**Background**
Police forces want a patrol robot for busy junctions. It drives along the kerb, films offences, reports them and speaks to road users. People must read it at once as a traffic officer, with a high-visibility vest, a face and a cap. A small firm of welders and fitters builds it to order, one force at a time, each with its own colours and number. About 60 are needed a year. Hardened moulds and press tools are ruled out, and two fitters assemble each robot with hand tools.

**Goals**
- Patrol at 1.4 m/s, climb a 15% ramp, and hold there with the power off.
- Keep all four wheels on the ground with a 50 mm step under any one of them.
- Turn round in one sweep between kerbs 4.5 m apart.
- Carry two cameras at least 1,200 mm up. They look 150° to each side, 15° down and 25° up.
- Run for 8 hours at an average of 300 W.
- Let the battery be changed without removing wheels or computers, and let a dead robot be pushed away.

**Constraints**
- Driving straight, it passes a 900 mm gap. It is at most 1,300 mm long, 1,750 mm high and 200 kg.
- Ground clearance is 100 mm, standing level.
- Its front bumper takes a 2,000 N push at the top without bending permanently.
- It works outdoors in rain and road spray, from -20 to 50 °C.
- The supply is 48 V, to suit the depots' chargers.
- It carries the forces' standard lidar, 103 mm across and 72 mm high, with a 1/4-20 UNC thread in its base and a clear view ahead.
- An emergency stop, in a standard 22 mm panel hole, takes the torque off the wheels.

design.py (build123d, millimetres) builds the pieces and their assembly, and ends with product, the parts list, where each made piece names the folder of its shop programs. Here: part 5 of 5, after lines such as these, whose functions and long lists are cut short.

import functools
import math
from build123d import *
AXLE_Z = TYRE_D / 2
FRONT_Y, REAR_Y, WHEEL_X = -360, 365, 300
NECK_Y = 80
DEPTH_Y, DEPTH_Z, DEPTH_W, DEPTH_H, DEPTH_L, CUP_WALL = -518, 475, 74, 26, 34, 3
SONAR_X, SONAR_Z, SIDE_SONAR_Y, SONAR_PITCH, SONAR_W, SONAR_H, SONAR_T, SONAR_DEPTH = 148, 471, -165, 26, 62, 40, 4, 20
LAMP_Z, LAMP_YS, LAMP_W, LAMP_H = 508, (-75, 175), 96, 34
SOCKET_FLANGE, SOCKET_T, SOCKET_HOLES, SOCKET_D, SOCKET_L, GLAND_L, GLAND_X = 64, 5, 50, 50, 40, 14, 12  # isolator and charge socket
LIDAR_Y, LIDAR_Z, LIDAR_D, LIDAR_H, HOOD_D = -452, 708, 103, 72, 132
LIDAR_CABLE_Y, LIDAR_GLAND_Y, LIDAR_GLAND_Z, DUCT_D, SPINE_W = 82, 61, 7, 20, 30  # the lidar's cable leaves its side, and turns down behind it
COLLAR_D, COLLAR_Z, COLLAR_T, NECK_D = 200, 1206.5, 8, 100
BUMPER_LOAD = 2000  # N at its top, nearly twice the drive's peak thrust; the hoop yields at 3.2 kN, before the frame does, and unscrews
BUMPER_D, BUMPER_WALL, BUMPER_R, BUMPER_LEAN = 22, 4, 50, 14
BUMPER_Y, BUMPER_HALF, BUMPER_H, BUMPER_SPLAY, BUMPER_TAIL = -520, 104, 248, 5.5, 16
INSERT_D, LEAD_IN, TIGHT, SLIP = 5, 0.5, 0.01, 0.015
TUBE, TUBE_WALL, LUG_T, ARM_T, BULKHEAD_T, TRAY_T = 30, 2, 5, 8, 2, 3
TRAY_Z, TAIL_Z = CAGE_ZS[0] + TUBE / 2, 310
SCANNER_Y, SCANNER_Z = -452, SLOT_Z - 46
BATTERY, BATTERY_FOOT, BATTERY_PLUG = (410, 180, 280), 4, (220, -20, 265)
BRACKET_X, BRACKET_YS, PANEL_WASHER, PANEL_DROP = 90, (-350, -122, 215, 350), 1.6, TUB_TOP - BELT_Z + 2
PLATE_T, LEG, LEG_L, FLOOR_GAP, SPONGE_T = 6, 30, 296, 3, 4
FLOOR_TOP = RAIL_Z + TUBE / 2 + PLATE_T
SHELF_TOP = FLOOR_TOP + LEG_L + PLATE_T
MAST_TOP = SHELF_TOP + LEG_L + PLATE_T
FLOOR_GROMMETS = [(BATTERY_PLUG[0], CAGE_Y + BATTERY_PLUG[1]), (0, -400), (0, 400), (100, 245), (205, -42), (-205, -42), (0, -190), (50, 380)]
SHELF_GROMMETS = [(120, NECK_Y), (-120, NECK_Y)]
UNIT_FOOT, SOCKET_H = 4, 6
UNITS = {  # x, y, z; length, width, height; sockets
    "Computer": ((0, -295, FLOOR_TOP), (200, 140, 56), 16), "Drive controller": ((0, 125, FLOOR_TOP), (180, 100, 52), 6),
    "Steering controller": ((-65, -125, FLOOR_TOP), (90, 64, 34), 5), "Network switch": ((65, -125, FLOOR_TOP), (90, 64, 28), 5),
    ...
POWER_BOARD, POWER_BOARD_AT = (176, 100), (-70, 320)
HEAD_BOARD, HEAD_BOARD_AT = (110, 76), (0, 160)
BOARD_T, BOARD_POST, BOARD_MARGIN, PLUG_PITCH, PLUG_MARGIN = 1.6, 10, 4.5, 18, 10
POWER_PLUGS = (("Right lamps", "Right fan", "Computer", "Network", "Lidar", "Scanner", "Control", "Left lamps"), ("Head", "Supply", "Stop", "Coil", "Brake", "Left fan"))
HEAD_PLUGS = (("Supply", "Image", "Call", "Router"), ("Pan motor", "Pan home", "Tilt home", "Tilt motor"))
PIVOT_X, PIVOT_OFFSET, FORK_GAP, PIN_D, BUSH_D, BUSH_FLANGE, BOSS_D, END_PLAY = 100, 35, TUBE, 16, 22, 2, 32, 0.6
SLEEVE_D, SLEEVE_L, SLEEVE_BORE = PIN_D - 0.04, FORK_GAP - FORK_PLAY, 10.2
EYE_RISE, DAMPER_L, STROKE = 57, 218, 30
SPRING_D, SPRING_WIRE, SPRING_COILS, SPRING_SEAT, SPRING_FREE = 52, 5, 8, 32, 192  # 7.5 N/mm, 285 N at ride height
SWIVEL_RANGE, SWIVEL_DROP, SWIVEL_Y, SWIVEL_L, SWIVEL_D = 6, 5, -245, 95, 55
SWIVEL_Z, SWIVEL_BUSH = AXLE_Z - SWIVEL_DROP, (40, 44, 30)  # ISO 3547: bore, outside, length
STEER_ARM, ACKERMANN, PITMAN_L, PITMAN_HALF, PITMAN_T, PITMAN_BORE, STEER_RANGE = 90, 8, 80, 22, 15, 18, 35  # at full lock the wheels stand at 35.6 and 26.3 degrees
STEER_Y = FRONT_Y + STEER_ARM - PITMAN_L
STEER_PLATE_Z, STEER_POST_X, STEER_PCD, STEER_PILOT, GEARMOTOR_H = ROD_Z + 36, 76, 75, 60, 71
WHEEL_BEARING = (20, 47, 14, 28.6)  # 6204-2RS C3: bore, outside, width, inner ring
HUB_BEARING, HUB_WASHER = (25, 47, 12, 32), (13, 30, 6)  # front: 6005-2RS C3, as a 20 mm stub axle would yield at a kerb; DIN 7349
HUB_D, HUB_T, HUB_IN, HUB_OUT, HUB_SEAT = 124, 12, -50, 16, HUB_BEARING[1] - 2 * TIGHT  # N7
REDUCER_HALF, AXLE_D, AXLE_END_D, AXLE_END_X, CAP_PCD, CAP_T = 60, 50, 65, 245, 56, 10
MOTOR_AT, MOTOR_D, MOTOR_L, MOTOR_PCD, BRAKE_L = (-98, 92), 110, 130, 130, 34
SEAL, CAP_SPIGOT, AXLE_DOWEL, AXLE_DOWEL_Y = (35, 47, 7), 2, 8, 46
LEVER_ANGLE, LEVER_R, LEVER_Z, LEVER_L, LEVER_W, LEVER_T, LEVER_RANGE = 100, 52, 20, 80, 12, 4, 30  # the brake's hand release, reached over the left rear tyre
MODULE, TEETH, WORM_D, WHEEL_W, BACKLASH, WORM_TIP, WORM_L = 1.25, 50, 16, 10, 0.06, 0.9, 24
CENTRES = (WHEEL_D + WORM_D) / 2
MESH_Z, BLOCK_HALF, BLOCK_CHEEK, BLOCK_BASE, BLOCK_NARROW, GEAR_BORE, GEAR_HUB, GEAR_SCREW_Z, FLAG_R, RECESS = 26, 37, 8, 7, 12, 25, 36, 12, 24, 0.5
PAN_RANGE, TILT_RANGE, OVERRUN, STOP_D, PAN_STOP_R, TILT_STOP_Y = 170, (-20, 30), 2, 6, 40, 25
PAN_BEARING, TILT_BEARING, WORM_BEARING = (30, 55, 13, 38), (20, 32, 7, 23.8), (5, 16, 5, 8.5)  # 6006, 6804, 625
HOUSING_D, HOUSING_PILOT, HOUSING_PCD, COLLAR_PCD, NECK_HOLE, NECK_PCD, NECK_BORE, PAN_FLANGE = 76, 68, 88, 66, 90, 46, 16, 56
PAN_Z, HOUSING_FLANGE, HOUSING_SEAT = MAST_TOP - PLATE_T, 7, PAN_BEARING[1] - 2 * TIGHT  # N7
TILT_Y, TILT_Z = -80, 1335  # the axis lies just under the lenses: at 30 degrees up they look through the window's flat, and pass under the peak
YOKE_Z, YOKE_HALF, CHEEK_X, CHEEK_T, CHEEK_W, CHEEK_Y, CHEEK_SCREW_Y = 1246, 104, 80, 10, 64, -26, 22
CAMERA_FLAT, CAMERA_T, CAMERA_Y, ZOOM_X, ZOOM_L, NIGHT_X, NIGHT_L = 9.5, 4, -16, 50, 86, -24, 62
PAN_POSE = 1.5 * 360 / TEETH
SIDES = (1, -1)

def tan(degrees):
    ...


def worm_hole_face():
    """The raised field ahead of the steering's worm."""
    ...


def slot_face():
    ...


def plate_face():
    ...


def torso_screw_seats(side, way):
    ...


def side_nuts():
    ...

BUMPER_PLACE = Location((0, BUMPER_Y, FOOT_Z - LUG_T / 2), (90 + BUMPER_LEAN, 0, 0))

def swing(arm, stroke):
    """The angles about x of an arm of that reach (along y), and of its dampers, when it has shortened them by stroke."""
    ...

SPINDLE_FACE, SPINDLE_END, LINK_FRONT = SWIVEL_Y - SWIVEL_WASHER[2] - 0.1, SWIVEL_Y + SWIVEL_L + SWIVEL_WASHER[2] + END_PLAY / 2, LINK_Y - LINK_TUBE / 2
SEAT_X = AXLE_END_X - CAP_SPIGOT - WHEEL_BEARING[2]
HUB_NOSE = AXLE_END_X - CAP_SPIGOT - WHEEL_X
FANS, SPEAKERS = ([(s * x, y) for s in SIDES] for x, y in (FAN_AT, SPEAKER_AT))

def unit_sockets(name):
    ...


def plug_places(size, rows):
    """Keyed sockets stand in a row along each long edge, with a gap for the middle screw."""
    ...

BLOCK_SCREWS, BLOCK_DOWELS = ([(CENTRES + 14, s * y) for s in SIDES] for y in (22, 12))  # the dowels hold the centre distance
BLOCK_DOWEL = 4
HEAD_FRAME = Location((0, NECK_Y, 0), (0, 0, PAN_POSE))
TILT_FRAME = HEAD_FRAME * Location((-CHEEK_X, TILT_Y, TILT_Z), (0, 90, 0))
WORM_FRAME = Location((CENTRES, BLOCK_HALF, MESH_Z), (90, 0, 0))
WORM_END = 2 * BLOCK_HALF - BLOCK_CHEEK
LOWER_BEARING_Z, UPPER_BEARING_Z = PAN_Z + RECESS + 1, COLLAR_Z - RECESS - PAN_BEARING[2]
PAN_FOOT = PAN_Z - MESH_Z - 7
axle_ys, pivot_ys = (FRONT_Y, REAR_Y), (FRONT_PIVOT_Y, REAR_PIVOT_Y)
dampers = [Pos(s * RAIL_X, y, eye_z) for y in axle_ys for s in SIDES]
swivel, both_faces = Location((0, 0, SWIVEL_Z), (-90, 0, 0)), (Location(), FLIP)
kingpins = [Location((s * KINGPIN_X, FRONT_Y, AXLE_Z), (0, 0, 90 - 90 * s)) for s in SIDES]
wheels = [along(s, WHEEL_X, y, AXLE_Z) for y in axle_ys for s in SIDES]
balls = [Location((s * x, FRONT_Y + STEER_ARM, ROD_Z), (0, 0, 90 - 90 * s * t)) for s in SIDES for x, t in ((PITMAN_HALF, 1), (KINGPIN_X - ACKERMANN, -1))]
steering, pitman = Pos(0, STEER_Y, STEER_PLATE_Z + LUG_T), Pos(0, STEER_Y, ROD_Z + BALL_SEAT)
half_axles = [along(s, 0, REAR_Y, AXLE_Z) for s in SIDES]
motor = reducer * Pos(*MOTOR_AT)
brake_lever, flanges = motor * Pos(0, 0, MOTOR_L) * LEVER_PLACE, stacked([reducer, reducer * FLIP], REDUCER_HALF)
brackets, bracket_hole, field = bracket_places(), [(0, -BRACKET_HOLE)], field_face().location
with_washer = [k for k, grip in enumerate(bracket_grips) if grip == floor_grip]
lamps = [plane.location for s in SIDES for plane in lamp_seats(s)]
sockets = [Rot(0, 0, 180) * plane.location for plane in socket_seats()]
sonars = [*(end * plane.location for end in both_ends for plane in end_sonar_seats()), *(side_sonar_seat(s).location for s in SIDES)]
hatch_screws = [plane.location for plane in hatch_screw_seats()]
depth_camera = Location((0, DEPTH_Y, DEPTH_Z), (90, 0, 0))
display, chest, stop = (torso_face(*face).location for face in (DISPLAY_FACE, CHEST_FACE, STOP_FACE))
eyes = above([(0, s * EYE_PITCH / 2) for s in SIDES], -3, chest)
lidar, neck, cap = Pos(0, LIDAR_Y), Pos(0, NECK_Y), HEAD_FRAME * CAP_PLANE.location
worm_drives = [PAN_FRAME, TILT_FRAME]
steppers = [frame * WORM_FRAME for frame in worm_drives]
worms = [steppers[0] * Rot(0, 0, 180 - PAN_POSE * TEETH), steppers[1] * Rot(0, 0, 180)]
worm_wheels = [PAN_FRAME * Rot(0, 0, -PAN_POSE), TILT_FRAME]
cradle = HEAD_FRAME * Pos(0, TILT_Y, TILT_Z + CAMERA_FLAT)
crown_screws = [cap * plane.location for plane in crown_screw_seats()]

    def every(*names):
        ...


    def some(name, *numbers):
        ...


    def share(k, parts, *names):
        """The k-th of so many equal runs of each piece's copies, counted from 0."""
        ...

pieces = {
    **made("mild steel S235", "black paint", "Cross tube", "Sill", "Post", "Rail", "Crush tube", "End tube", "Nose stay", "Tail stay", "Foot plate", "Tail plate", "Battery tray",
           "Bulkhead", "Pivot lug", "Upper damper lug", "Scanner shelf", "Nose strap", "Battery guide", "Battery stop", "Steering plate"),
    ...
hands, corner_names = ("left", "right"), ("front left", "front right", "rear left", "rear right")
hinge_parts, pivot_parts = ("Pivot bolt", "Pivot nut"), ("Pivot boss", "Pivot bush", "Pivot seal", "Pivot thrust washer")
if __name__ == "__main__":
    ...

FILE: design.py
    bodies = {
        "frame": [],
        "front swing arm": every("Front arm", "Link tube", "Swivel housing", "Swivel bush", "Swivel seal", "Swivel thrust washer", "Swivel grease nipple") + share(0, 2, *pivot_parts),
        "front axle": every("Axle beam", "Swivel spindle", "Spindle washer", "Spindle nut", "Kingpin lug", "Front damper lug", "Kingpin", "Steering post", "Steering plate",
                            "Steering plate screw, thread lock", "Steering gearmotor", "Steering encoder", "Kingpin bolt", "Kingpin nut") + share(0, 2, "Motor screw", "Encoder screw")
        + share(0, 4, "Damper ball", "Damper shim") + share(2, 6, *hinge_parts),
        "rear axle": every("Reducer case", "Motor stator", "Motor brake", "Brake screw", "Drive encoder", "Axle tube", "Axle flange", "Flange dowel", "Flange screw", "Rear arm",
                           "Rear damper lug", "Bearing cap", "Shaft seal", "Bearing cap screw") + share(1, 2, *pivot_parts, "Motor screw", "Encoder screw")
        + share(1, 4, "Damper ball", "Damper shim") + share(3, 6, *hinge_parts) + every("Wheel bearing outer"),
        "brake lever": every("Brake lever"),
        "pitman arm": every("Steering output", "Pitman arm", "Pitman key", "Pitman bolt") + ["Set screw-1", "Encoder magnet-1"] + [c for k in (0, 2) for c in share(k, 4, "Rod end ball", "Rod end washer", "Rod end nut")],
        "drive rotor": every("Motor rotor", "Reducer input", "Brake key", "Brake disc") + ["Encoder magnet-2"],
        "head": every("Pan shaft", "Pan bearing inner", "Neck seal", "Pan shim", "Neck", "Yoke plate", "Neck screw", "Right yoke cheek", "Left yoke cheek", "Cheek screw", "Tilt bearing outer",
                      "Pan stop pin", "Tilt stop pin", "Tilt block screw", "Head front", "Left jaw", "Right jaw", "Head back", "Head insert", "Head screw", "Window tape", "Face window", "Ear trim", "Ear lens", "Cap insert",
                      "Front cap band", "Rear cap band", "Band screw", "Cap peak", "Cap crown", "Crown washer", "Crown screw", "Left head strip", "Right head strip") + ["Worm wheel-1", "Home pin-1", "Set screw-2"]
        + share(1, 2, "Worm block", "Block dowel", "Worm bearing outer", "Bearing retainer", "Retainer screw", "Stepper", "Stepper screw", "Home sensor", "Sensor screw"),
        "cameras": every("Tilt shaft", "Tilt bearing inner", "Camera cradle", "Cradle screw", "Zoom camera", "Night camera", "Camera screw") + ["Worm wheel-2", "Home pin-2", "Set screw-3"],
    }
    for k, (hand, axis) in enumerate(zip(hands, ("pan", "tilt"))):
        bodies[f"{axis} worm"] = share(k, 2, "Worm", "Worm set screw", "Worm bearing inner", "Worm nut", "Stepper rotor")
        bodies[f"{hand} knuckle"] = (share(k, 2, "Knuckle", "Stub axle", "Steering arm", "Hub spacer", "Hub washer", "Bush") + share(k, 2, "Hub bearing inner")
                                     + share(k, 2, "Axle nut", "Grease nipple", "Arm bolt") + share(2 * k + 1, 4, "Rod end ball", "Rod end washer", "Rod end nut"))
        bodies[f"{hand} tie rod"] = share(k, 2, "Tie rod", "Rod end", "Jam nut")
        bodies[f"front {hand} wheel"] = share(k, 4, "Rim", "Tyre", "Wheel bolt") + share(k, 2, "Front hub") + share(k, 2, "Hub bearing outer")
        bodies[f"rear {hand} wheel"] = (share(2 + k, 4, "Rim", "Tyre", "Wheel bolt") + share(k, 2, "Half shaft", "Shaft key", "Rear hub", "Hub plate", "Hub screw, thread lock")
                                        + share(k, 2, "Wheel bearing inner") + every(("Reducer side gear", "Reducer crown gear")[k]))
    for k, corner in enumerate(corner_names):
        bodies[f"{corner} damper"] = share(k, 4, "Damper body", "Spring")
        bodies[f"{corner} damper rod"] = share(k, 4, "Damper rod", "Bump stop")

    def joined(how, firsts, seconds):
        """Pairs the copies off in order; the shorter list's copies each take a run of the longer one's."""
        count = max(len(firsts), len(seconds))
        return [[firsts[k * len(firsts) // count], seconds[k * len(seconds) // count], how] for k in range(count)]

    lower_tubes, upper_tubes, stays = share(0, 2, "Cross tube"), share(1, 2, "Cross tube"), every("Nose stay", "Tail stay")
    deck_posts = every("Front left deck post", "Front right deck post", "Rear left deck post", "Rear right deck post")
    side_panels, ribs, head_halves = every("Left side panel", "Right side panel"), every("Left torso rib", "Right torso rib"), every("Head front", "Head back")
    floor_clinch_nuts = every("Clinch nut")[len(brackets):]
    bumper_bars = every("Bottom bumper bar", "Middle bumper bar", "Top bumper bar")
    welds = [  # MAG fillet welds
        *(([tube], every("Sill")) for tube in lower_tubes), *(([tube], every("Rail")) for tube in upper_tubes),
        *((tubes, every(name)) for tubes in (lower_tubes, upper_tubes) for name in ("Post", "Bulkhead")),
        (lower_tubes, every("Battery tray")), (every("Battery tray"), every("Battery guide", "Battery stop")), (lower_tubes, every("Pivot lug")), (every("Bulkhead"), every("Pivot lug")),
        *(([rail], every("End tube")) for rail in every("Rail")), (every("End tube"), stays), (every("Foot plate", "Tail plate"), stays),
        (every("Rail"), every("Upper damper lug")), (every("Rail"), every("Crush tube")), *((every(name), every("Nose stay")) for name in ("Scanner shelf", "Nose strap")),
        (every("Bumper hoop"), bumper_bars), (every("Bumper plate"), bumper_bars[:1]), *((every(name), every("Bumper gusset")) for name in ("Bumper hoop", "Bumper plate")),
        (every("Link tube"), every("Front arm", "Swivel housing")),
        (every("Axle beam"), every("Swivel spindle", "Kingpin lug", "Steering post")), (some("Kingpin lug", 1, 3), every("Front damper lug")),
        (every("Front arm", "Rear arm"), every("Pivot boss")), (every("Knuckle"), every("Stub axle")), (every("Knuckle"), every("Steering arm")),
        *((every("Axle tube"), every(name)) for name in ("Axle flange", "Rear arm", "Rear damper lug"))]
    presses = [  # inserts are melted in, clinch nuts cold-formed into their sheet, and rubber parts pushed in by hand
        (every("Knuckle"), every("Bush")), *((every("Pivot boss"), every(name)) for name in ("Pivot bush", "Pivot seal")),
        (every("Panel bracket"), every("Clinch nut")[:len(brackets)]), (every("Floor plate"), floor_clinch_nuts),
        (every("Front hub"), every("Hub bearing outer")), (every("Axle tube"), every("Wheel bearing outer")),
        (every("Swivel housing"), every("Swivel bush", "Swivel seal")), (every("Battery tray"), every("Battery nut")), (every("Reducer case"), every("Flange dowel")),
        (every("Worm block"), every("Block dowel")), (every("Half shaft"), every("Wheel bearing inner")), (every("Bearing cap"), every("Shaft seal")),
        (every("Pan housing"), every("Pan bearing outer")), (every("Pan shaft"), every("Neck seal")), (every("Worm wheel"), every("Home pin")),
        (every("Worm block"), every("Worm bearing outer")), (every("Neck"), every("Pan stop pin")), (every("Left yoke cheek"), every("Tilt stop pin")),
        (every("Right yoke cheek", "Left yoke cheek"), every("Tilt bearing outer")), (every("Tilt shaft"), every("Tilt bearing inner")),
        (deck_posts, every("Deck insert")), (every("Lidar seat"), every("Pedestal insert")), (ribs, every("Rib insert")), (ribs, every("Peg socket")),
        (every("Peg socket"), every("Left oval cover", "Right oval cover")), (every("Bumper hoop"), every("Tube plug")), (every("Nose panel"), every("Steering plug")), (every("Lidar pedestal"), every("Cable bush")),
        (head_halves, every("Head insert")), (head_halves, every("Cap insert"))]
    bonds = [  # methacrylate for brackets, posts, band and magnets, polyurethane for panes and fittings; strips and tape are self-adhesive
        (every("Nose panel", "Tail panel"), every("Panel bracket")), (side_panels, every("Side bracket")), (side_panels, every("Sill bracket")),
        (every("Nose panel"), every("Slot bezel", "Plate pod", "Nose spacer")), (side_panels, every("Seam strip")), (every("Hatch", "Collar"), every("Hatch seal", "Collar seal")),
        (every("Steering output", "Motor rotor"), every("Encoder magnet")), (every("Head back"), every("Left head strip", "Right head strip")),
        (every("Slot bezel", "Plate pod"), every("Scanner window", "Number plate")), (every("Deck"), deck_posts + every("Belt strip", "Lidar pedestal")),
        (every("Torso front"), every("Display bezel", "Chest pod")), (every("Display bezel"), every("Display window", "Display")),
        (every("Torso back"), every("Stop pod", "Vent baffle", "Left rain strip", "Right rain strip")), (every("Floor plate"), every("Floor seal")),
        (every("Head front"), every("Window tape", "Ear trim", "Left jaw", "Right jaw")), (every("Window tape"), every("Face window")),
        (every("Ear trim"), every("Ear lens")), (every("Front cap band"), every("Cap peak", "Rear cap band"))]
    joins = [join for how, pairs in (("weld", welds), ("press", presses), ("glue", bonds)) for pair in pairs for join in joined(how, *pair)]
    joins += joined("crimp", every("Deck"), every("Rivet nut"))

    def point(place, *local):
        return [round(v, 3) for v in (place * Pos(*local)).position]

    def pointing(place, sign=1):
        return [round(sign * v, 6) for v in place.z_axis.direction]

    def hinge(name, on, moves, at, axis, span=None, **more):
        return {"name": name, "type": "hinge", "on": on, "moves": moves, "at": point(at), "axis": axis, **({"range": span} if span else {}), **more}

    LEFT, RIGHT, FRONT, BACK, TOP, UNDER = [1, 0, 0], [-1, 0, 0], [0, -1, 0], [0, 1, 0], [0, 0, 1], [0, 0, -1]
    outboard = (LEFT, RIGHT)
    arm_ranges, damper_ranges = ([sorted(swing(y - pivot, s * STROKE)[k] for s in SIDES) for y, pivot in zip(axle_ys, pivot_ys)] for k in (0, 1))
    # The coil springs carry the swing arms, the road moves them, and the dampers end their travel
    joints = [hinge(f"{end} suspension", "frame", arm, Pos(0, pivot, AXLE_Z), LEFT, span, holds_by="load")
              for end, arm, pivot, span in zip(("front", "rear"), ("front swing arm", "rear axle"), pivot_ys, arm_ranges)]
    joints += [
        hinge("front swivel", "front swing arm", "front axle", swivel * Pos(0, 0, SWIVEL_Y + SWIVEL_L / 2), BACK, [-SWIVEL_RANGE, SWIVEL_RANGE], holds_by="load"),
        hinge("brake release", "rear axle", "brake lever", brake_lever * Pos(0, 0, LEVER_T / 2), LEFT, [0, LEVER_RANGE], holds_by=["Motor brake-1", "Brake lever-1"]),
        hinge("steering", "front axle", "pitman arm", pitman, TOP, [-STEER_RANGE, STEER_RANGE]),
        hinge("drive rotor", "rear axle", "drive rotor", motor, LEFT),
        hinge("pan", "frame", "head", neck * Pos(0, 0, COLLAR_Z), TOP, [-PAN_RANGE - PAN_POSE, PAN_RANGE - PAN_POSE]),
        hinge("pan worm", "frame", "pan worm", steppers[0], pointing(steppers[0])),
        hinge("tilt", "head", "cameras", HEAD_FRAME * Pos(0, TILT_Y, TILT_Z), pointing(TILT_FRAME, -1), list(TILT_RANGE)),
        hinge("tilt worm", "head", "tilt worm", steppers[1], pointing(steppers[1]))]
    loops, springs = [], []
    for k, hand in enumerate(hands):
        joints += [hinge(f"{hand} kingpin", "front axle", f"{hand} knuckle", kingpins[k], TOP),
                   hinge(f"{hand} tie rod", "pitman arm", f"{hand} tie rod", balls[2 * k], TOP),  # both rod ends are balls that work in one plane
                   hinge(f"front {hand} wheel", f"{hand} knuckle", f"front {hand} wheel", wheels[k], LEFT),
                   hinge(f"rear {hand} wheel", "rear axle", f"rear {hand} wheel", wheels[2 + k], LEFT)]
        loops.append({"between": [f"{hand} tie rod", f"{hand} knuckle"], "at": point(balls[2 * k + 1]), "axis": TOP})

    for k, (corner, at) in enumerate(zip(corner_names, dampers)):
        tube, piston = f"{corner} damper", f"{corner} damper rod"
        # The front dampers lean both ways on their balls; the rear ones work in one plane
        top_eye, lower_eye = hinge(tube, "frame", tube, at * Pos(0, 0, DAMPER_L), LEFT, damper_ranges[k // 2]), {"axis": LEFT}
        if corner.startswith("front"):
            top_eye, lower_eye = {**top_eye, "type": "ball", "axis": TOP, "range": [-3, 3]}, {"type": "ball"}
        joints += [top_eye,
                   {"name": f"{corner} stroke", "type": "slide", "on": tube, "moves": piston, "at": point(at, 0, 0, DAMPER_L / 2), "axis": TOP, "range": [-STROKE, STROKE]}]
        loops.append({"between": [piston, f"{corner.split()[0]} axle"], "at": point(at), **lower_eye})
        springs.append({"copy": f"Spring-{k + 1}", "from": [piston, point(at, 0, 0, SPRING_SEAT)], "to": [tube, point(at, 0, 0, DAMPER_L - SPRING_SEAT)]})

    def put(way, travel, *runs, then=None):
        """One step for each run of copies, all from the same side; then: further moves on the way out."""
        route = {"path": [[travel * v for v in way], *then]} if then else {"from": way, "travel": travel}
        return [{"put": [run] if isinstance(run, str) else run, **route} for run in runs]

    def group(name, first, steps, way, travel, then=None):
        return [{"group": name, "steps": [{"put": [first] if isinstance(first, str) else first}, *steps]}, *put(way, travel, "@" + name, then=then)]

    def bearing(kind, k):
        return [f"{kind} bearing inner-{k}", f"{kind} bearing outer-{k}"]

    def bushed(n):
        out, inward = outboard[(n - 1) % 2], outboard[n % 2]
        ends = [step for way, k in ((out, 2 * n - 1), (inward, 2 * n)) for step in put(way, 10, f"Pivot seal-{k}", f"Pivot thrust washer-{k}")]
        return put(out, 35, f"Pivot bush-{n}", f"Pivot sleeve-{n}") + ends

    def bolted(k):
        """The bolt and nut of the k-th suspension hinge, counted from 0."""
        return put(outboard[k % 2], 60, f"Pivot bolt-{k + 1}") + put(outboard[1 - k % 2], 16, f"Pivot nut-{k + 1}")

    def bracket(k):
        """The k-th bracket, counted from 0, is screwed to the frame first, which so holds it while its panel is bonded on."""
        washer = [f"Panel washer-{with_washer.index(k) + 1}"] if k in with_washer else []
        return group(f"bracket {k + 1}", every("Panel bracket", "Sill bracket")[k], put(TOP, 10, f"Clinch nut-{k + 1}"), TOP, 20) + put(UNDER, 20, *washer, f"Panel screw-{k + 1}")

    def sonar(*numbers):
        return [step for k in numbers for step in put(pointing(sonars[k]), 40, share(k, 6, "Sonar"), share(k, 6, "Sonar screw"))]

    def fitted(copy, place, nut):
        return put(pointing(place), 60, copy) + put(pointing(place, -1), 50, f"Panel nut-{nut}")

    def worm_drive(k):
        n, shaft = k + 1, pointing(steppers[k])
        spindle = put(shaft, 40, f"Worm-{n}") + put(list(worms[k].x_axis.direction), 10, f"Worm set screw-{n}")  # tightened after the worm's nut
        steps = (put(pointing(steppers[k], -1), 20, bearing("Worm", n), f"Bearing retainer-{n}", then=[pointing(worm_drives[k], 45)]) + put(shaft, 16, share(k, 2, "Retainer screw"))
                 + group(f"stepper {n}", share(k, 2, "Stepper", "Stepper rotor"), spindle, pointing(steppers[k], -1), 85))
        return (group(f"worm drive {n}", f"Worm block-{n}", steps + put(shaft, 16, share(k, 2, "Stepper screw"), f"Worm nut-{n}"), list(worm_drives[k].x_axis.direction), 60)
                + put(pointing(worm_drives[k], -1), 20, share(k, 2, "Block dowel"), every(("Pan block screw", "Tilt block screw")[k])))

    def worm_wheel(k):
        n, axis = k + 1, pointing(worm_wheels[k])
        return group(f"worm wheel {n}", f"Worm wheel-{n}", put(axis, 30, f"Home pin-{n}"), pointing(worm_wheels[k], 1 - 2 * k), 45) + put([-v for v in worm_wheels[k].y_axis.direction], 8, f"Set screw-{n + 1}")

    order = [{"put": lower_tubes}, *put(TOP, 60, every("Sill"), every("Post")), *put(TOP, 340, "Battery tray-1", every("Battery guide", "Battery stop")), *put(TOP, 60, upper_tubes, every("Rail"), every("Crush tube", "End tube")),
             *put(UNDER, 60, every("Upper damper lug"), stays, every("Foot plate", "Tail plate")), *put(FRONT, 60, every("Scanner shelf", "Nose strap"))]
    for k, way in enumerate((FRONT, BACK)):
        order += put(way, 40, share(k, 2, "Bulkhead"), share(k, 2, "Pivot lug"))
    order += [step for k, way in enumerate((FRONT, BACK)) for step in put(way, 20, share(k, 2, "Arch liner"), share(k, 2, "Liner screw"))]

    front, front_gear, swing_arm = put(TOP, 30, every("Steering post")) + put(BACK, 50, "Swivel spindle-1"), [], put(FRONT, 80, "Swivel housing-1")
    rear = put(LEFT, 150, every("Motor stator", "Motor rotor"), share(1, 2, "Motor screw")) + put(list(motor.x_axis.direction), 15, "Brake key-1")
    rear += put(LEFT, 150, every("Motor brake", "Brake disc", "Brake lever"), every("Brake screw"), "Encoder magnet-2", "Drive encoder-1", share(1, 2, "Encoder screw"))
    for k, (hand, out, inward) in enumerate(zip(hands, outboard, outboard[::-1])):
        n = k + 1
        swing_arm += put(out, 40, f"Front arm-{n}", f"Pivot boss-{n}")
        front += put(UNDER, 30, f"Kingpin lug-{2 * n}") + put(TOP, 30, f"Kingpin lug-{2 * n - 1}", share(k, 2, "Front damper lug"))
        knuckle = put(out, 20, f"Stub axle-{n}") + put(BACK, 20, f"Steering arm-{n}") + put(TOP, 20, f"Bush-{2 * n - 1}") + put(UNDER, 20, f"Bush-{2 * n}")
        knuckle += put(TOP, 55, f"Kingpin-{n}") + put((FRONT, BACK)[k], 10, f"Grease nipple-{n}")
        hub = put(inward, 30, bearing("Hub", 2 * n - 1)) + put(out, 70, f"Hub spacer-{n}", bearing("Hub", 2 * n))
        front_gear += (group(f"{hand} knuckle", f"Knuckle-{n}", knuckle, out, 80) + put(TOP, 100, f"Kingpin bolt-{n}") + put(UNDER, 30, f"Kingpin nut-{n}")
                       + group(f"{hand} front hub", f"Front hub-{n}", hub, out, 100) + put(out, 30, f"Hub washer-{n}", f"Axle nut-{n}"))
        lugs = share(k, 2, "Rear damper lug")[::1 - 2 * k]
        tube = put(inward, 120, *lugs, f"Rear arm-{n}", f"Pivot boss-{n + 2}", f"Axle flange-{n}") + bushed(n + 2)
        shaft = put(out, 90, bearing("Wheel", n)) + put(list(half_axles[k].x_axis.direction), 15, share(k, 2, "Shaft key"))
        rear += (put(out, 20, f"Flange dowel-{n}") + group(f"{hand} axle tube", f"Axle tube-{n}", tube, out, 200) + put(out, 22, share(k, 2, "Flange screw"), then=[[0, 120, 0]])
                 + group(f"{hand} half shaft", f"Half shaft-{n}", shaft, out, 230)
                 + group(f"{hand} bearing cap", f"Bearing cap-{n}", put(out, 15, f"Shaft seal-{n}"), out, 80)
                 + put(out, 80, share(k, 2, "Bearing cap screw"), f"Rear hub-{n}", f"Hub plate-{n}", f"Hub screw, thread lock-{n}"))
    steering_drive = (put(TOP, 20, "Encoder magnet-1", "Steering encoder-1", share(0, 2, "Encoder screw")) + put(UNDER, 50, "Steering plate-1", share(0, 2, "Motor screw"))
                      + put(LEFT, 15, "Pitman key-1") + put(UNDER, 30, "Pitman arm-1") + put(FRONT, 20, "Set screw-1"))
    front += front_gear + put(TOP, 60, some("Rod end washer", 2, 4))
    for k, hand in enumerate(hands):
        ends = [step for j in (0, 1) for step in put(outboard[(k + j + 1) % 2], 30, f"Jam nut-{2 * k + j + 1}", share(2 * k + j, 4, "Rod end", "Rod end ball"))]
        steering_drive += put(UNDER, 20, f"Rod end washer-{2 * k + 1}") + group(f"{hand} tie rod", f"Tie rod-{k + 1}", ends, UNDER, 60) + put(UNDER, 45, f"Pitman bolt-{k + 1}")
    steering_drive += put(TOP, 12, some("Rod end nut", 1, 3), then=[[-60, 0, 0]])
    front += (group("steering drive", every("Steering gearmotor", "Steering output"), steering_drive, TOP, 80) + put(TOP, 30, every("Steering plate screw, thread lock"))
              + put(TOP, 45, every("Arm bolt")) + put(UNDER, 25, some("Rod end nut", 2, 4)))
    swing_arm += bushed(1) + bushed(2) + put(FRONT, 40, "Swivel bush-1", "Swivel seal-1") + put(BACK, 40, "Swivel bush-2", "Swivel seal-2") + put(UNDER, 20, "Swivel grease nipple-1")
    front += (put(BACK, 140, "Swivel thrust washer-1") + group("front swing arm", "Link tube-1", swing_arm, BACK, 280)
              + put(BACK, 35, "Swivel thrust washer-2", "Spindle washer-1", "Spindle nut-1"))
    order += group("front axle", "Axle beam-1", front, UNDER, 260) + bolted(0) + bolted(1)
    order += group("rear axle", every("Reducer case", "Reducer side gear", "Reducer crown gear", "Reducer input"), rear, UNDER, 260) + bolted(2) + bolted(3)
    for k, corner in enumerate(corner_names):
        # The damper comes whole: its lower spring seat, drawn as part of the rod, comes off for the spring
        strut = put(UNDER, 170, f"Spring-{k + 1}", [f"Damper rod-{k + 1}", f"Bump stop-{k + 1}", f"Damper ball-{k + 1}"])
        order += group(f"{corner} strut", [f"Damper body-{k + 1}", f"Damper ball-{k + 5}"], strut, (FRONT, BACK)[k // 2], 160)
        for eye in (k, k + 4):
            order += put((FRONT, BACK)[k // 2], 40, share(eye, 8, "Damper shim")) + bolted(eye + 4)

    floor_units = [name for name, unit in UNITS.items() if unit[0][2] == FLOOR_TOP]
    order += (group("floor", "Floor plate-1", put(TOP, 10, floor_clinch_nuts), TOP, 60) + put(TOP, 60, "Floor seal-1", share(0, 2, "Floor bolt")) + put(UNDER, 20, every("Floor nut"))
              + put(TOP, 30, share(0, 2, "Mast leg")) + put(UNDER, 55, share(1, 2, "Floor bolt")) + put(UNDER, 45, every("Battery nut"))
              + put(FRONT, 60, "Scanner-1") + put(UNDER, 15, every("Scanner screw"))
              + put(TOP, 60, every("Grommet")[:len(FLOOR_GROMMETS)], every(*floor_units, "Fan", "Speaker"), every("Unit screw", "Fan screw"), share(0, 2, "Board post"), "Power board-1", share(0, 2, "Board screw")))
    shelf = (put(TOP, 60, every("Grommet")[len(FLOOR_GROMMETS):], every("Image module", "Router"), every("Shelf unit screw"), share(1, 2, "Board post"), "Head board-1",
                 share(1, 2, "Board screw"), share(1, 2, "Mast leg")) + put(UNDER, 30, share(0, 3, "Mast screw")))
    pan_unit = (group("pan housing", "Pan housing-1", put(UNDER, 20, bearing("Pan", 1)) + put(TOP, 20, bearing("Pan", 2)), TOP, 20) + put(TOP, 20, every("Housing screw"))
                + put(UNDER, 20, "Home sensor-1", share(0, 2, "Sensor screw"))
                + group("collar", "Collar-1", put(UNDER, 20, "Collar seal-1"), TOP, 20) + put(TOP, 20, every("Collar screw, thread lock"))
                + group("pan shaft", "Pan shaft-1", put(UNDER, 130, "Neck seal-1"), TOP, 130) + put(UNDER, 45, "Pan shim-1") + worm_wheel(0) + worm_drive(0))
    order += (group("shelf", "Shelf-1", shelf, TOP, 40) + put(TOP, 30, share(1, 3, "Mast screw"))
              + group("pan unit", "Top plate-1", pan_unit, TOP, 80) + put(TOP, 25, share(2, 3, "Mast screw")))

    order += [step for k in range(len(brackets)) for step in bracket(k)]
    nose = (put(FRONT, 50, "Slot bezel-1", "Plate pod-1", "Depth camera-1") + put(BACK, 15, every("Depth camera screw"), every("Nose spacer")) + sonar(0, 1)
            + put(list(slot_face().z_dir), 20, "Scanner window-1") + put(list(plate_face().z_dir), 20, "Number plate-1")
            + put(list(worm_hole_face().z_dir), 20, "Steering plug-1"))
    tail = sonar(2, 3) + put(pointing(sockets[0], -1), 20, "Socket plate-1") + put(pointing(sockets[0]), 60, every("Isolator", "Charge socket"), every("Socket screw"))
    order += group("nose", "Nose panel-1", nose, FRONT, 120) + put(pointing(field), 35, every("Nose screw")) + group("tail", "Tail panel-1", tail, BACK, 120)
    bumper = put(pointing(BUMPER_PLACE * Rot(-90, 0, 0)), 45, *bumper_bars) + put(BACK, 20, "Bumper plate-1", every("Bumper gusset"))
    bumper += [step for k, s in enumerate(SIDES) for step in put(pointing(BUMPER_PLACE * Rot(90, -s * BUMPER_SPLAY, 0)), 20, f"Tube plug-{k + 1}")]
    lidar_unit = (put(FRONT, 15, every("Pedestal insert")) + put(TOP, 30, "Lidar-1") + put(UNDER, 20, "Lidar washer-1", "Lidar screw, thread lock-1") + put(TOP, 80, "Lidar hood-1") + put(UNDER, 40, every("Hood screw")))
    deck = (put(TOP, 60, "Belt strip-1", "Lidar pedestal-1", "Cable bush-1") + [step for k, at in enumerate(hatch_screws, 1) for step in put(pointing(at), 15, f"Rivet nut-{k}")]
            + group("lidar", "Lidar seat-1", lidar_unit, TOP, 60) + put(FRONT, 20, every("Pedestal screw")))
    order += group("bumper", "Bumper hoop-1", bumper, UNDER, 8, then=[[0, -130, 0]]) + put(UNDER, 25, every("Bumper screw"))
    for k, post in enumerate(deck_posts, 1):  # like the brackets, the posts stand on the floor while the deck is bonded to them
        order += group(f"deck post {k}", post, put(UNDER, 15, f"Deck insert-{k}"), TOP, 40) + put(UNDER, 16, f"Deck screw-{k}")
    order += (group("deck", "Deck-1", deck, TOP, 720) + group("hatch", "Hatch-1", put(FRONT, 30, "Hatch seal-1"), BACK, 60)
              + [step for k, at in enumerate(hatch_screws, 1) for step in put(pointing(at), 15, f"Hatch screw-{k}")])

    torso_seats = [plane for s in SIDES for way in SIDES for plane in torso_screw_seats(s, way)]
    for k, hand in enumerate(hands):
        inserts = [step for j in range(4 * k, 4 * k + 4) for step in put(list(torso_seats[j].z_dir), 15, f"Rib insert-{j + 1}")]
        order += group(f"{hand} rib", ribs[k], inserts + put(outboard[k], 20, share(k, 2, "Peg socket")), TOP, 30)
    chest_half = (put(BACK, 40, every("Display bezel", "Chest pod")) + put(pointing(display), 20, "Display window-1") + put(pointing(display, -1), 30, "Display-1")
                  + fitted("Chest camera-1", chest, 6) + fitted("Call button-1", chest, 7))
    order += (put(TOP, 16, *every("Rib screw, thread lock")) + group("chest", "Torso front-1", chest_half, FRONT, 320)
              + group("back", "Torso back-1", put(FRONT, 40, every("Stop pod", "Vent baffle", "Left rain strip", "Right rain strip")) + fitted("Stop button-1", stop, 5), BACK, 320)
              + [step for j, plane in enumerate(torso_seats) for step in put(list(plane.z_dir), 15, f"Torso screw-{j + 1}")]
              + put(LEFT, 25, "Left oval cover-1") + put(RIGHT, 25, "Right oval cover-1"))

    head_left, head_right, ahead, astern = pointing(TILT_FRAME), pointing(TILT_FRAME, -1), pointing(steppers[1]), pointing(steppers[1], -1)
    tilt_unit = (put(head_left, 25, bearing("Tilt", 1), "Home sensor-2", share(1, 2, "Sensor screw")) + group("tilt shaft", "Tilt shaft-1", worm_wheel(1), head_left, 30) + worm_drive(1)
                 + group("left cheek", "Left yoke cheek-1", put(head_right, 15, bearing("Tilt", 2), every("Tilt stop pin")), head_left, 20) + put(UNDER, 25, "Yoke plate-1", every("Cheek screw")))
    cameras = put(TOP, 20, every("Zoom camera", "Night camera")) + put(UNDER, 15, every("Camera screw"))
    inserts = [put(TOP, 12, share(k, 2, "Head insert")) + put(pointing(cap), 12, share(k, 2, "Cap insert")) for k in (0, 1)]
    face = inserts[0] + put(UNDER, 15, every("Left jaw", "Right jaw")) + put(ahead, 60, "Window tape-1", "Face window-1") + put(head_left, 25, "Ear trim-1", "Ear lens-1") + put(head_right, 25, "Ear trim-2", "Ear lens-2")
    order += (group("neck", "Neck-1", put(TOP, 25, "Pan stop pin-1"), TOP, 30) + group("tilt unit", "Right yoke cheek-1", tilt_unit, TOP, 30) + put(TOP, 25, every("Neck screw"))
              + group("camera block", "Camera cradle-1", cameras, TOP, 60) + put(TOP, 20, every("Cradle screw"))
              + group("face", "Head front-1", face, ahead, 160) + group("back of the head", "Head back-1", inserts[1] + put(ahead, 20, every("Left head strip", "Right head strip")), astern, 80) + put(TOP, 16, every("Head screw"))
              + group("cap band", "Front cap band-1", put(pointing(cap), 40, "Rear cap band-1") + put(ahead, 200, "Cap peak-1"), pointing(cap), 40)
              + put(pointing(cap), 40, every("Band screw")) + put(TOP, 60, "Cap crown-1")
              + [step for j, at in enumerate(crown_screws, 1) for step in put(pointing(at), 20, f"Crown washer-{j}", f"Crown screw-{j}")])

    order += put(LEFT, 600, "Battery-1") + put(TOP, 20, every("Battery screw"))
    for k, (hand, out) in enumerate(zip(hands, outboard)):  # the brackets are bonded at a dry fit on the frame
        side = put(TOP, 120, share(k, 2, "Seam strip")) + put(outboard[1 - k], 30, share(k, 2, "Side bracket", "Sill bracket")) + sonar(4 + k)
        side += fitted(f"Blue lamp-{k + 1}", lamps[2 * k], 2 * k + 1) + fitted(f"Red lamp-{k + 1}", lamps[2 * k + 1], 2 * k + 2)
        order += group(f"{hand} side", side_panels[k], side, UNDER, PANEL_DROP, then=[[200 * v for v in out]])
    side_fasteners = list(zip(every("Panel washer")[len(with_washer):], every("Panel screw")[len(brackets):]))
    for (x, y), pair in zip(side_nuts(), side_fasteners):  # in service, a hex key reaches them over the tyres
        order += put(UNDER, 95, *pair, then=[[0, round(axle_ys[y > 0] - y), 0], [math.copysign(200, x), 0, 0]])
    order += [step for pair in side_fasteners[len(side_nuts()):] for step in put(UNDER, 40, *pair)]
    for k in range(4):
        order += put(outboard[k % 2], 130, share(k, 4, "Rim", "Tyre"), share(k, 4, "Wheel bolt"))

    def socket(name, k):
        at, (_, _, height), _ = UNITS[name]
        return Vector(at) + Vector(*unit_sockets(name)[k], height + SOCKET_H)

    def plugs(size, rows, at, z):
        return {name: Vector(at[0] + x, at[1] + y, z + BOARD_POST + BOARD_T) for name, (x, y) in plug_places(size, rows).items()}

    def into(place, z, reach, x=0, y=0):
        """The last straight of a lead that ends at z on the place's axis."""
        return [tuple((place * Pos(x, y, h)).position) for h in (z + reach, z)]

    def run(body, start, *moves, frame=Location()):
        """Corners on one body. A move is a height, a place (x, y), a point, or a socket, which is entered from above."""
        points = [Vector(start)]
        for move in moves:
            here = points[-1]
            if isinstance(move, Vector):
                points += [Vector(move.X, move.Y, here.Z), move]
            else:
                points.append(Vector((*move, here.Z)[:3] if isinstance(move, tuple) else (here.X, here.Y, move)))
        return body, [(frame * Pos(p)).position for p in points]

    def cable(d, colour, *runs):
        """Rounds each corner to four diameters; from one run to the next the cable hangs in a free loop."""
        through = []
        for body, points in runs:
            ways = [(b - a).normalized() for a, b in zip(points, points[1:])]
            marks = [(points[0], ways[0])]
            for corner, before, after in zip(points[1:], ways, ways[1:]):
                setback = 4 * d * tan(before.get_angle(after) / 2)
                marks += [(corner - before * setback, before), (corner + after * setback, after)]
            through += [[body, point(Pos(p)), [round(v, 4) for v in way]] for p, way in (*marks, (points[-1], ways[-1]))]
        return {"d": d, "finish": f"{colour} rubber", "through": through}

    def lead(d, colour, *moves):
        return cable(d, colour, run("frame", *moves))

    def through(k, dx=0, dy=0):
        x, y = (FLOOR_GROMMETS + SHELF_GROMMETS)[k]
        return x + dx, y + dy

    def up_the_neck(x, y, *moves):
        return run("head", (x, y, PAN_FOOT - 6), *moves, frame=HEAD_FRAME)

    power, head_board = plugs(POWER_BOARD, POWER_PLUGS, POWER_BOARD_AT, FLOOR_TOP), plugs(HEAD_BOARD, HEAD_PLUGS, HEAD_BOARD_AT, SHELF_TOP)
    battery_plug, motor_y, motor_z = TRAY_Z + TRAY_T + BATTERY_PLUG[2], REAR_Y + MOTOR_AT[0], AXLE_Z + MOTOR_AT[1]
    gland_end = -SOCKET_L - GLAND_L
    gland_y, steer_z, lens_z = STEER_Y + 170, STEER_PLATE_Z + LUG_T, TILT_Z + CAMERA_FLAT + CAMERA_T + 26

    # 48 V, 80 A fuse, 75 A at most: battery plug > main fuse > isolator > contactor pole 1 > drive controller (60 A peak) > drive motor; back over the return bar.
    # Fuse block, behind the isolator: 15 A > contactor pole 2 > steering controller (10 A) > steering motor; 10 A > converter (5 A).
    # Charging, 25 A: charge socket > diode > 30 A fuse > load stud of the main fuse, on the battery's side of the isolator; back over the return bar.
    # So the pack charges with the isolator off and the robot dead, and the diode keeps the socket's pins dead.
    # 12 V, 25 A, 16 A at most: converter > power board, fused: computer and loudspeakers 6.8 A; network switch 0.4 A; lidar (through its interface box)
    # and scanner 1 A; head board 3.1 A; fans and lamps 1 A; stop circuit 3.5 A.
    # Stop circuit: the safety relay reads both contacts of the stop button, the contactor's mirror contact, the switch of the brake's hand release and the
    # computer's watchdog pulses. When it drops, both controllers go to safe torque off, and RUN is cut: contactor coil, brake, and pan and tilt drivers.
    # The charge socket's two inhibit contacts lie in series with the stop button's, one in each channel: while a plug is in, the robot can't drive.
    # Coil and brake each have a transistor and a fast clamp; the computer lifts the brake only when the drive holds torque.
    # Head board, 12 V: two A4988 drivers (1.2 A) on RUN > pan and tilt steppers; image module with display and cameras; router. 5 V: home sensors, call button.
    # 5 V: drive encoder (ABZ and UVW) from the drive controller, steering encoder from the steering controller; sonars, depth camera and inertial unit from the computer.
    # The 80 A path has single cores of 16 mm2, 9 across, as far as the charge fuse; the two from the diode to that fuse and to the return bar are 6 mm2, 7 across.
    # Every other cable is drawn as one sheath round all its cores, return included (12 across: 6 mm2 a core; 9: 4 mm2; 7: 2.5 mm2).
    # Their keyed plugs, and the ties that hold them to floor, mast and axles, are left undrawn
    # A side panel's sonar is unplugged in the wheel arch; its lamps' lead hangs in a loop, and is unplugged once the panel is drawn out.
    cables = [
        lead(9, "orange", (*through(0, 0, -7), battery_plug), 642, (200, 290), socket("Main fuse", 2)),
        lead(9, "orange", socket("Main fuse", 0), 612, through(2, 7, -6), *into(sockets[0], gland_end, -47, -GLAND_X)),
        lead(9, "orange", socket("Contactor", 3), 636, through(2, -7, -6), *into(sockets[0], gland_end, -47, GLAND_X)),
        lead(9, "orange", socket("Contactor", 2), 636, socket("Drive controller", 2)),
        lead(9, "orange", socket("Contactor", 4), 644, socket("Fuse block", 0)),
        lead(9, "black", (*through(0, 0, 7), battery_plug), 626, socket("Fuse block", 4)),
        lead(9, "black", socket("Fuse block", 3), 664, socket("Drive controller", 4)),
        lead(7, "orange", socket("Fuse block", 2), 678, socket("Converter", 1)),
        lead(7, "orange", socket("Fuse block", 1), 628, socket("Contactor", 6)),
        lead(7, "orange", socket("Contactor", 1), 690, socket("Steering controller", 0)),
        lead(9, "orange", socket("Charge diode", 0), 599, through(7, 4, 4), 500, *into(sockets[1], gland_end, -50, -GLAND_X)),
        lead(7, "orange", socket("Charge diode", 2), 596, (215, 345), socket("Charge fuse", 1)),
        lead(9, "orange", socket("Charge fuse", 0), 640, socket("Main fuse", 1)),
        lead(7, "black", socket("Charge diode", 1), 606, socket("Fuse block", 5)),
        lead(4, "yellow", socket("Safety relay", 7), 594, (80, 250), through(7, -8, -6), 500, (20, 360, 430), *into(sockets[1], gland_end, -75, GLAND_X)),
        lead(9, "red", socket("Converter", 0), 650, power["Supply"]),
        lead(6, "red", power["Computer"], 632, (-110, -150), socket("Computer", 4)),
        lead(5, "red", power["Network"], 608, (-58, 60), (-58, -15), socket("Network switch", 0)),
        lead(4, "red", power["Lidar"], 616, socket("Lidar interface", 1)),
        lead(4, "red", power["Scanner"], 654, (-12, -290), (*through(1, -8, 6), 636), SCANNER_Z + 24, (-8, SCANNER_Y + 25)),
        lead(6, "red", power["Head"], 620, (-112, 250), (-108, 150, 720), (*through(9, 4, -6), 790), 900, head_board["Supply"]),
        lead(4, "red", power["Coil"], 622, socket("Contactor", 0)),
        lead(5, "yellow", power["Stop"], 660, (-52, 90), socket("Safety relay", 1)),
        lead(5, "yellow", socket("Safety relay", 0), 760, through(9, -4, 6), 1040, (-124, 190), (0, 170, 1060), *into(stop, -45, -40)[1:]),
        lead(4, "yellow", socket("Safety relay", 2), 600, socket("Steering controller", 4)),
        lead(4, "yellow", socket("Safety relay", 3), 614, socket("Drive controller", 3)),
        lead(4, "yellow", socket("Safety relay", 4), 620, (55, 170), socket("Contactor", 5)),
        lead(4, "yellow", socket("Safety relay", 5), 644, socket("Computer", 10)),
        lead(4, "grey", power["Control"], 724, socket("Computer", 8)),
        cable(12, "orange", run("frame", socket("Drive controller", 5), 644, through(3, -6, 4), 476, (94, 349), (34, 349)),
              run("rear axle", (34, motor_y - 18, motor_z + 114), (100, motor_y - 18), motor_z + 65)),
        cable(4, "red", run("frame", power["Brake"], 600, (20, 268), through(3, 0, -11), 482, (60, 226)),
              run("rear axle", (60, motor_y + 14, motor_z + 90), (142, motor_y + 14), motor_z + 41)),
        cable(4, "yellow", run("frame", socket("Safety relay", 6), 604, through(3, 8, -7), 460, (60, 232)),
              run("rear axle", (60, motor_y + 14, motor_z + 98), (154, motor_y + 14), motor_z + 41)),
        cable(4, "grey", run("frame", socket("Drive controller", 1), 612, (-20, 185), (60, 190), through(3, 9, 5), 470, (60, 275)),
              run("rear axle", (60, motor_y + 30, motor_z + 80), (177, motor_y + 30), (177, motor_y, motor_z + 50), motor_z + 20)),
        cable(7, "orange", run("frame", socket("Steering controller", 1), 612, through(6, -5, -3), 485, (-40, -184)),
              run("front axle", (-20, gland_y, steer_z + 118), (40, gland_y), steer_z + 86)),
        cable(4, "grey", run("frame", socket("Steering controller", 3), 598, through(6, 10, -3), 475, (-35, -202)),
              run("front axle", (-30, -198, steer_z + 118), (0, -198), (0, STEER_Y), steer_z + 93)),
        lead(4, "grey", socket("Computer", 5), 624, socket("Steering controller", 2)),
        lead(4, "grey", socket("Computer", 6), 700, socket("Drive controller", 0)),
        lead(4, "grey", socket("Computer", 11), 634, socket("Inertial unit", 0)),
        lead(4, "grey", socket("Computer", 7), 618, through(1, 0, -2), *into(depth_camera, -DEPTH_L, -82)),
        lead(5, "blue", socket("Computer", 9), 624, socket("Network switch", 3)),
        lead(5, "blue", socket("Network switch", 1), 592, socket("Lidar interface", 2)),
        lead(5, "black", socket("Lidar interface", 0), 642, (0, LIDAR_Y + LIDAR_CABLE_Y), LIDAR_Z + LIDAR_GLAND_Z, (0, LIDAR_Y + LIDAR_GLAND_Y)),
        lead(4, "blue", socket("Network switch", 2), 632, (50, -330), through(1, 8, 6), SCANNER_Z + 24, (8, SCANNER_Y + 25)),
        lead(5, "blue", socket("Network switch", 4), 720, through(8), 925, (40, NECK_Y), socket("Image module", 6)),
        lead(6, "red", head_board["Image"], 920, socket("Image module", 1)),
        lead(4, "red", head_board["Router"], 900, socket("Router", 1)),
        lead(5, "blue", socket("Image module", 0), 935, (-52, 170), socket("Router", 0)),
        lead(5, "grey", socket("Image module", 4), 912, *into(display, -24, -45, 13, 30)),
        lead(4, "grey", socket("Image module", 3), 1050, *into(eyes[0], -24, -28)),
        lead(3, "grey", head_board["Call"], 950, (-12, -30), *into(eyes[1], -24, -20, -6)),
        lead(4, "black", head_board["Pan motor"], 965, (CENTRES, NECK_Y - 80), PAN_Z - MESH_Z - 27),
        lead(3, "grey", head_board["Pan home"], 1030, (-42, NECK_Y), PAN_Z - 4),
        cable(4, "black", run("frame", head_board["Tilt motor"], 1000, (16, NECK_Y + 55)), up_the_neck(-3, 3, TILT_Z - CENTRES, (MESH_Z + 27 - CHEEK_X, 3))),
        cable(3, "grey", run("frame", head_board["Tilt home"], 1000, (0, NECK_Y + 55)),
              up_the_neck(3, 3, 1280, (-20, 40, 1310), (-62, 30, TILT_Z + 42), (-62, TILT_Y), (4 - CHEEK_X, TILT_Y))),
        *(cable(4, "grey", run("frame", socket("Image module", k), 1000, (s * 14, NECK_Y - 45)), up_the_neck(s * 3, -3, 1262, (s * 30, 50, 1290), 1325),
                run("cameras", (x, TILT_Y + CAMERA_Y + length + 20, lens_z), (x, TILT_Y + CAMERA_Y + length), frame=HEAD_FRAME))
          for k, s, x, length in ((5, 1, ZOOM_X, ZOOM_L), (2, -1, NIGHT_X, NIGHT_L)))]
    for k, (s, hand) in enumerate(zip(SIDES, ("Left", "Right"))):
        ports = [socket("Computer", j if s < 0 else -1 - j) for j in range(4)]
        front_eye, rear_eye, side_eye = (into(sonars[j], -SONAR_DEPTH, reach, x * SONAR_PITCH / 2) for j, reach, x in ((k, -62, -s), (3 - k, -62, s), (4 + k, -30, s)))
        cables += [
            lead(4, "grey", ports[3], 618, through(1, s * 7, -9), SONAR_Z + 6, *front_eye),
            lead(4, "grey", ports[2], 672, (s * 118, 150), (s * 118, 260), (s * 70, 372, 640), (*through(2, s * 8, 8), 626), 505, (s * 60, 408), *rear_eye),
            lead(4, "grey", ports[1], 626, (s * 190, -110), through(4 + k, 0, -7), LAMP_Z + 5, *side_eye),
            lead(4, "black", ports[0], 618, Vector(*SPEAKERS[k], FLOOR_TOP + 34)),
            lead(3, "red", power[f"{hand} fan"], 584, ((122, 268), (-70, 262))[k], (s * 165, 208), Vector(FANS[k][0] - s * 28, FANS[k][1] + s * 33, FLOOR_TOP + 29)),
            lead(4, "red", power[f"{hand} lamps"], 578, (s * 170, 204), through(4 + k, 0, 4), 480, (s * 225, -45, 460), 380, (s * 276, -68),
                 *into(lamps[2 * k], -14, -26, -4 * s)),
            lead(4, "red", *into(lamps[2 * k], -14, -24, 4 * s)[::-1], *into(lamps[2 * k + 1], -14, -24))]

    def bearing_seats(shoulder, band, d, *heights):
        spots = [[d / 2, 0, z] for z in heights]
        return {"general": "ISO 2768-mK", "datums": [shoulder, spots[0]], "features": [{"at": at, "size": band, "ra": 0.8} for at in spots]}

    def dowelled(face, seat_at, band, d, z, count=1):
        """The dowel holes of a worm block, placed from the seat that carries the wheel or the worm."""
        holes = [{"at": [x + d / 2, y, z], "position": 0.04} for x, y in BLOCK_DOWELS[:count]]
        return {"general": "ISO 2768-mK", "datums": [face, seat_at], "features": [{"at": seat_at, "size": band}, *holes]}

    product = {
        "name": "Traffic police patrol robot, outdoor, four wheels",
        "yearly": 60,
        "pieces": pieces, "bodies": bodies, "joins": joins, "joints": joints, "loops": loops, "springs": springs, "cables": cables, "order": order,
        "stops": [{"joint": "front swivel", "at": s * SWIVEL_RANGE, "between": ["Axle beam-1", arm]} for s, arm in zip(SIDES, every("Front arm"))],
        "bends": [list(pair) for pair in zip(every("Bump stop"), every("Damper body"))],
        "couples": [
            {"follows": "drive rotor", "drive": "rear right wheel", "ratio": 32, "between": ["Reducer input-1", "Reducer crown gear-1"], "unit": True},
            # The differential lets the rear wheels differ in a bend; this is the straight run
            {"follows": "rear left wheel", "drive": "rear right wheel", "ratio": 1, "between": ["Reducer side gear-1", "Reducer crown gear-1"], "unit": True},
            {"follows": "pan worm", "drive": "pan", "ratio": -TEETH, "between": ["Worm-1", "Worm wheel-1"]},
            {"follows": "tilt worm", "drive": "tilt", "ratio": -TEETH, "between": ["Worm-2", "Worm wheel-2"]}],
        "rolls": {"along": FRONT, "wheels": [[f"{corner} wheel", f"Tyre-{k + 1}"] for k, corner in enumerate(corner_names)]},
        "drives": [  # 3.2 N m x 32 x 0.9 at the crown gear, shared between both rear wheels but listed on one
            {"joint": "rear right wheel", "by": ["Motor stator-1", "Motor rotor-1"], "rated": 92, "peak": 220, "speed": 560, "brake": True},
            {"joint": "steering", "by": ["Steering gearmotor-1", "Steering output-1"], "rated": 40, "peak": 60, "speed": 45},
            {"joint": "pan", "by": ["Stepper-1", "Stepper rotor-1"], "rated": 4, "peak": 7, "speed": 60},
            {"joint": "tilt", "by": ["Stepper-2", "Stepper rotor-2"], "rated": 4, "peak": 7, "speed": 30}],

        "tolerances": {  # the seats are drawn at the middle of N7, k6 (half shaft) and g6
            "Front hub": bearing_seats([40, 0, 0], "JS7", HUB_SEAT, HUB_OUT - 7, HUB_IN + 7),
            "Stub axle": bearing_seats([13.5, 0, HUB_IN], "js6", HUB_BEARING[0] - SLIP, HUB_IN + 7),
            "Half shaft": bearing_seats([11, 0, SEAT_X], "js6", WHEEL_BEARING[0] + TIGHT, SEAT_X + 7),
            "Pan housing": bearing_seats([42, 0, MAST_TOP], "JS7", HOUSING_SEAT, LOWER_BEARING_Z + 7, UPPER_BEARING_Z + 7),
            "Pan shaft": bearing_seats([16, 0, COLLAR_Z - RECESS], "js6", PAN_BEARING[0] - SLIP, UPPER_BEARING_Z + 7),
            "Rear hub": bearing_seats([40, 0, 0], "js9", SEAL[0], HUB_NOSE + CAP_SPIGOT + CAP_T - 3),
            "Swivel spindle": bearing_seats([24, 0, SPINDLE_FACE], "js7", SWIVEL_BUSH[0] - 0.05, SWIVEL_Y + SWIVEL_L / 2),
            "Pivot sleeve": bearing_seats([(PIN_D + SLEEVE_BORE) / 4, 0, SLEEVE_L / 2], "js7", SLEEVE_D, 0),
            "Top plate": dowelled([0, 50, 0], [HOUSING_PILOT / 2, 0, PLATE_T / 2], "H7", BLOCK_DOWEL, PLATE_T / 2),
            "Right yoke cheek": dowelled([30, 0, 0], [(TILT_BEARING[1] - TIGHT) / 2, 0, -3], "JS7", BLOCK_DOWEL, -CHEEK_T / 2),
            "Worm block": dowelled([CENTRES, 0, 0], point(WORM_FRAME, (WORM_BEARING[1] - TIGHT) / 2, 0, WORM_END + 2), "JS7", BLOCK_DOWEL - 2 * TIGHT, BLOCK_BASE / 2, 2)},
        "tools": [{"on": "Zoom camera-1", "at": point(cradle, ZOOM_X, CAMERA_Y + 2, CAMERA_T + 26), "payload_kg": 0}],  # it carries nothing but its cameras
        "show": [
            {"move": {"roll": 500, "pan": -60}, "seconds": 2},
            {"move": {"steering": 30, "pan": 110, "tilt": -18}, "seconds": 2},
            {"move": {"steering": -30, "pan": -80, "tilt": 25}, "seconds": 2},
            {"move": {"steering": 0, "pan": 0, "tilt": 0, "roll": 900}, "seconds": 1.5}],
        "spec": {"grams": 170000, "size": [760, 1160, 1570], "volts": 48, "watts": 300, "run_hours": 8, "use": "outdoor", "celsius": [-20, 50],
                 "loads": [{"on": "Bumper hoop-1", "newtons": BUMPER_LOAD, "way": BACK, "at": point(BUMPER_PLACE, 0, BUMPER_H, BUMPER_D / 2)}]},
    }
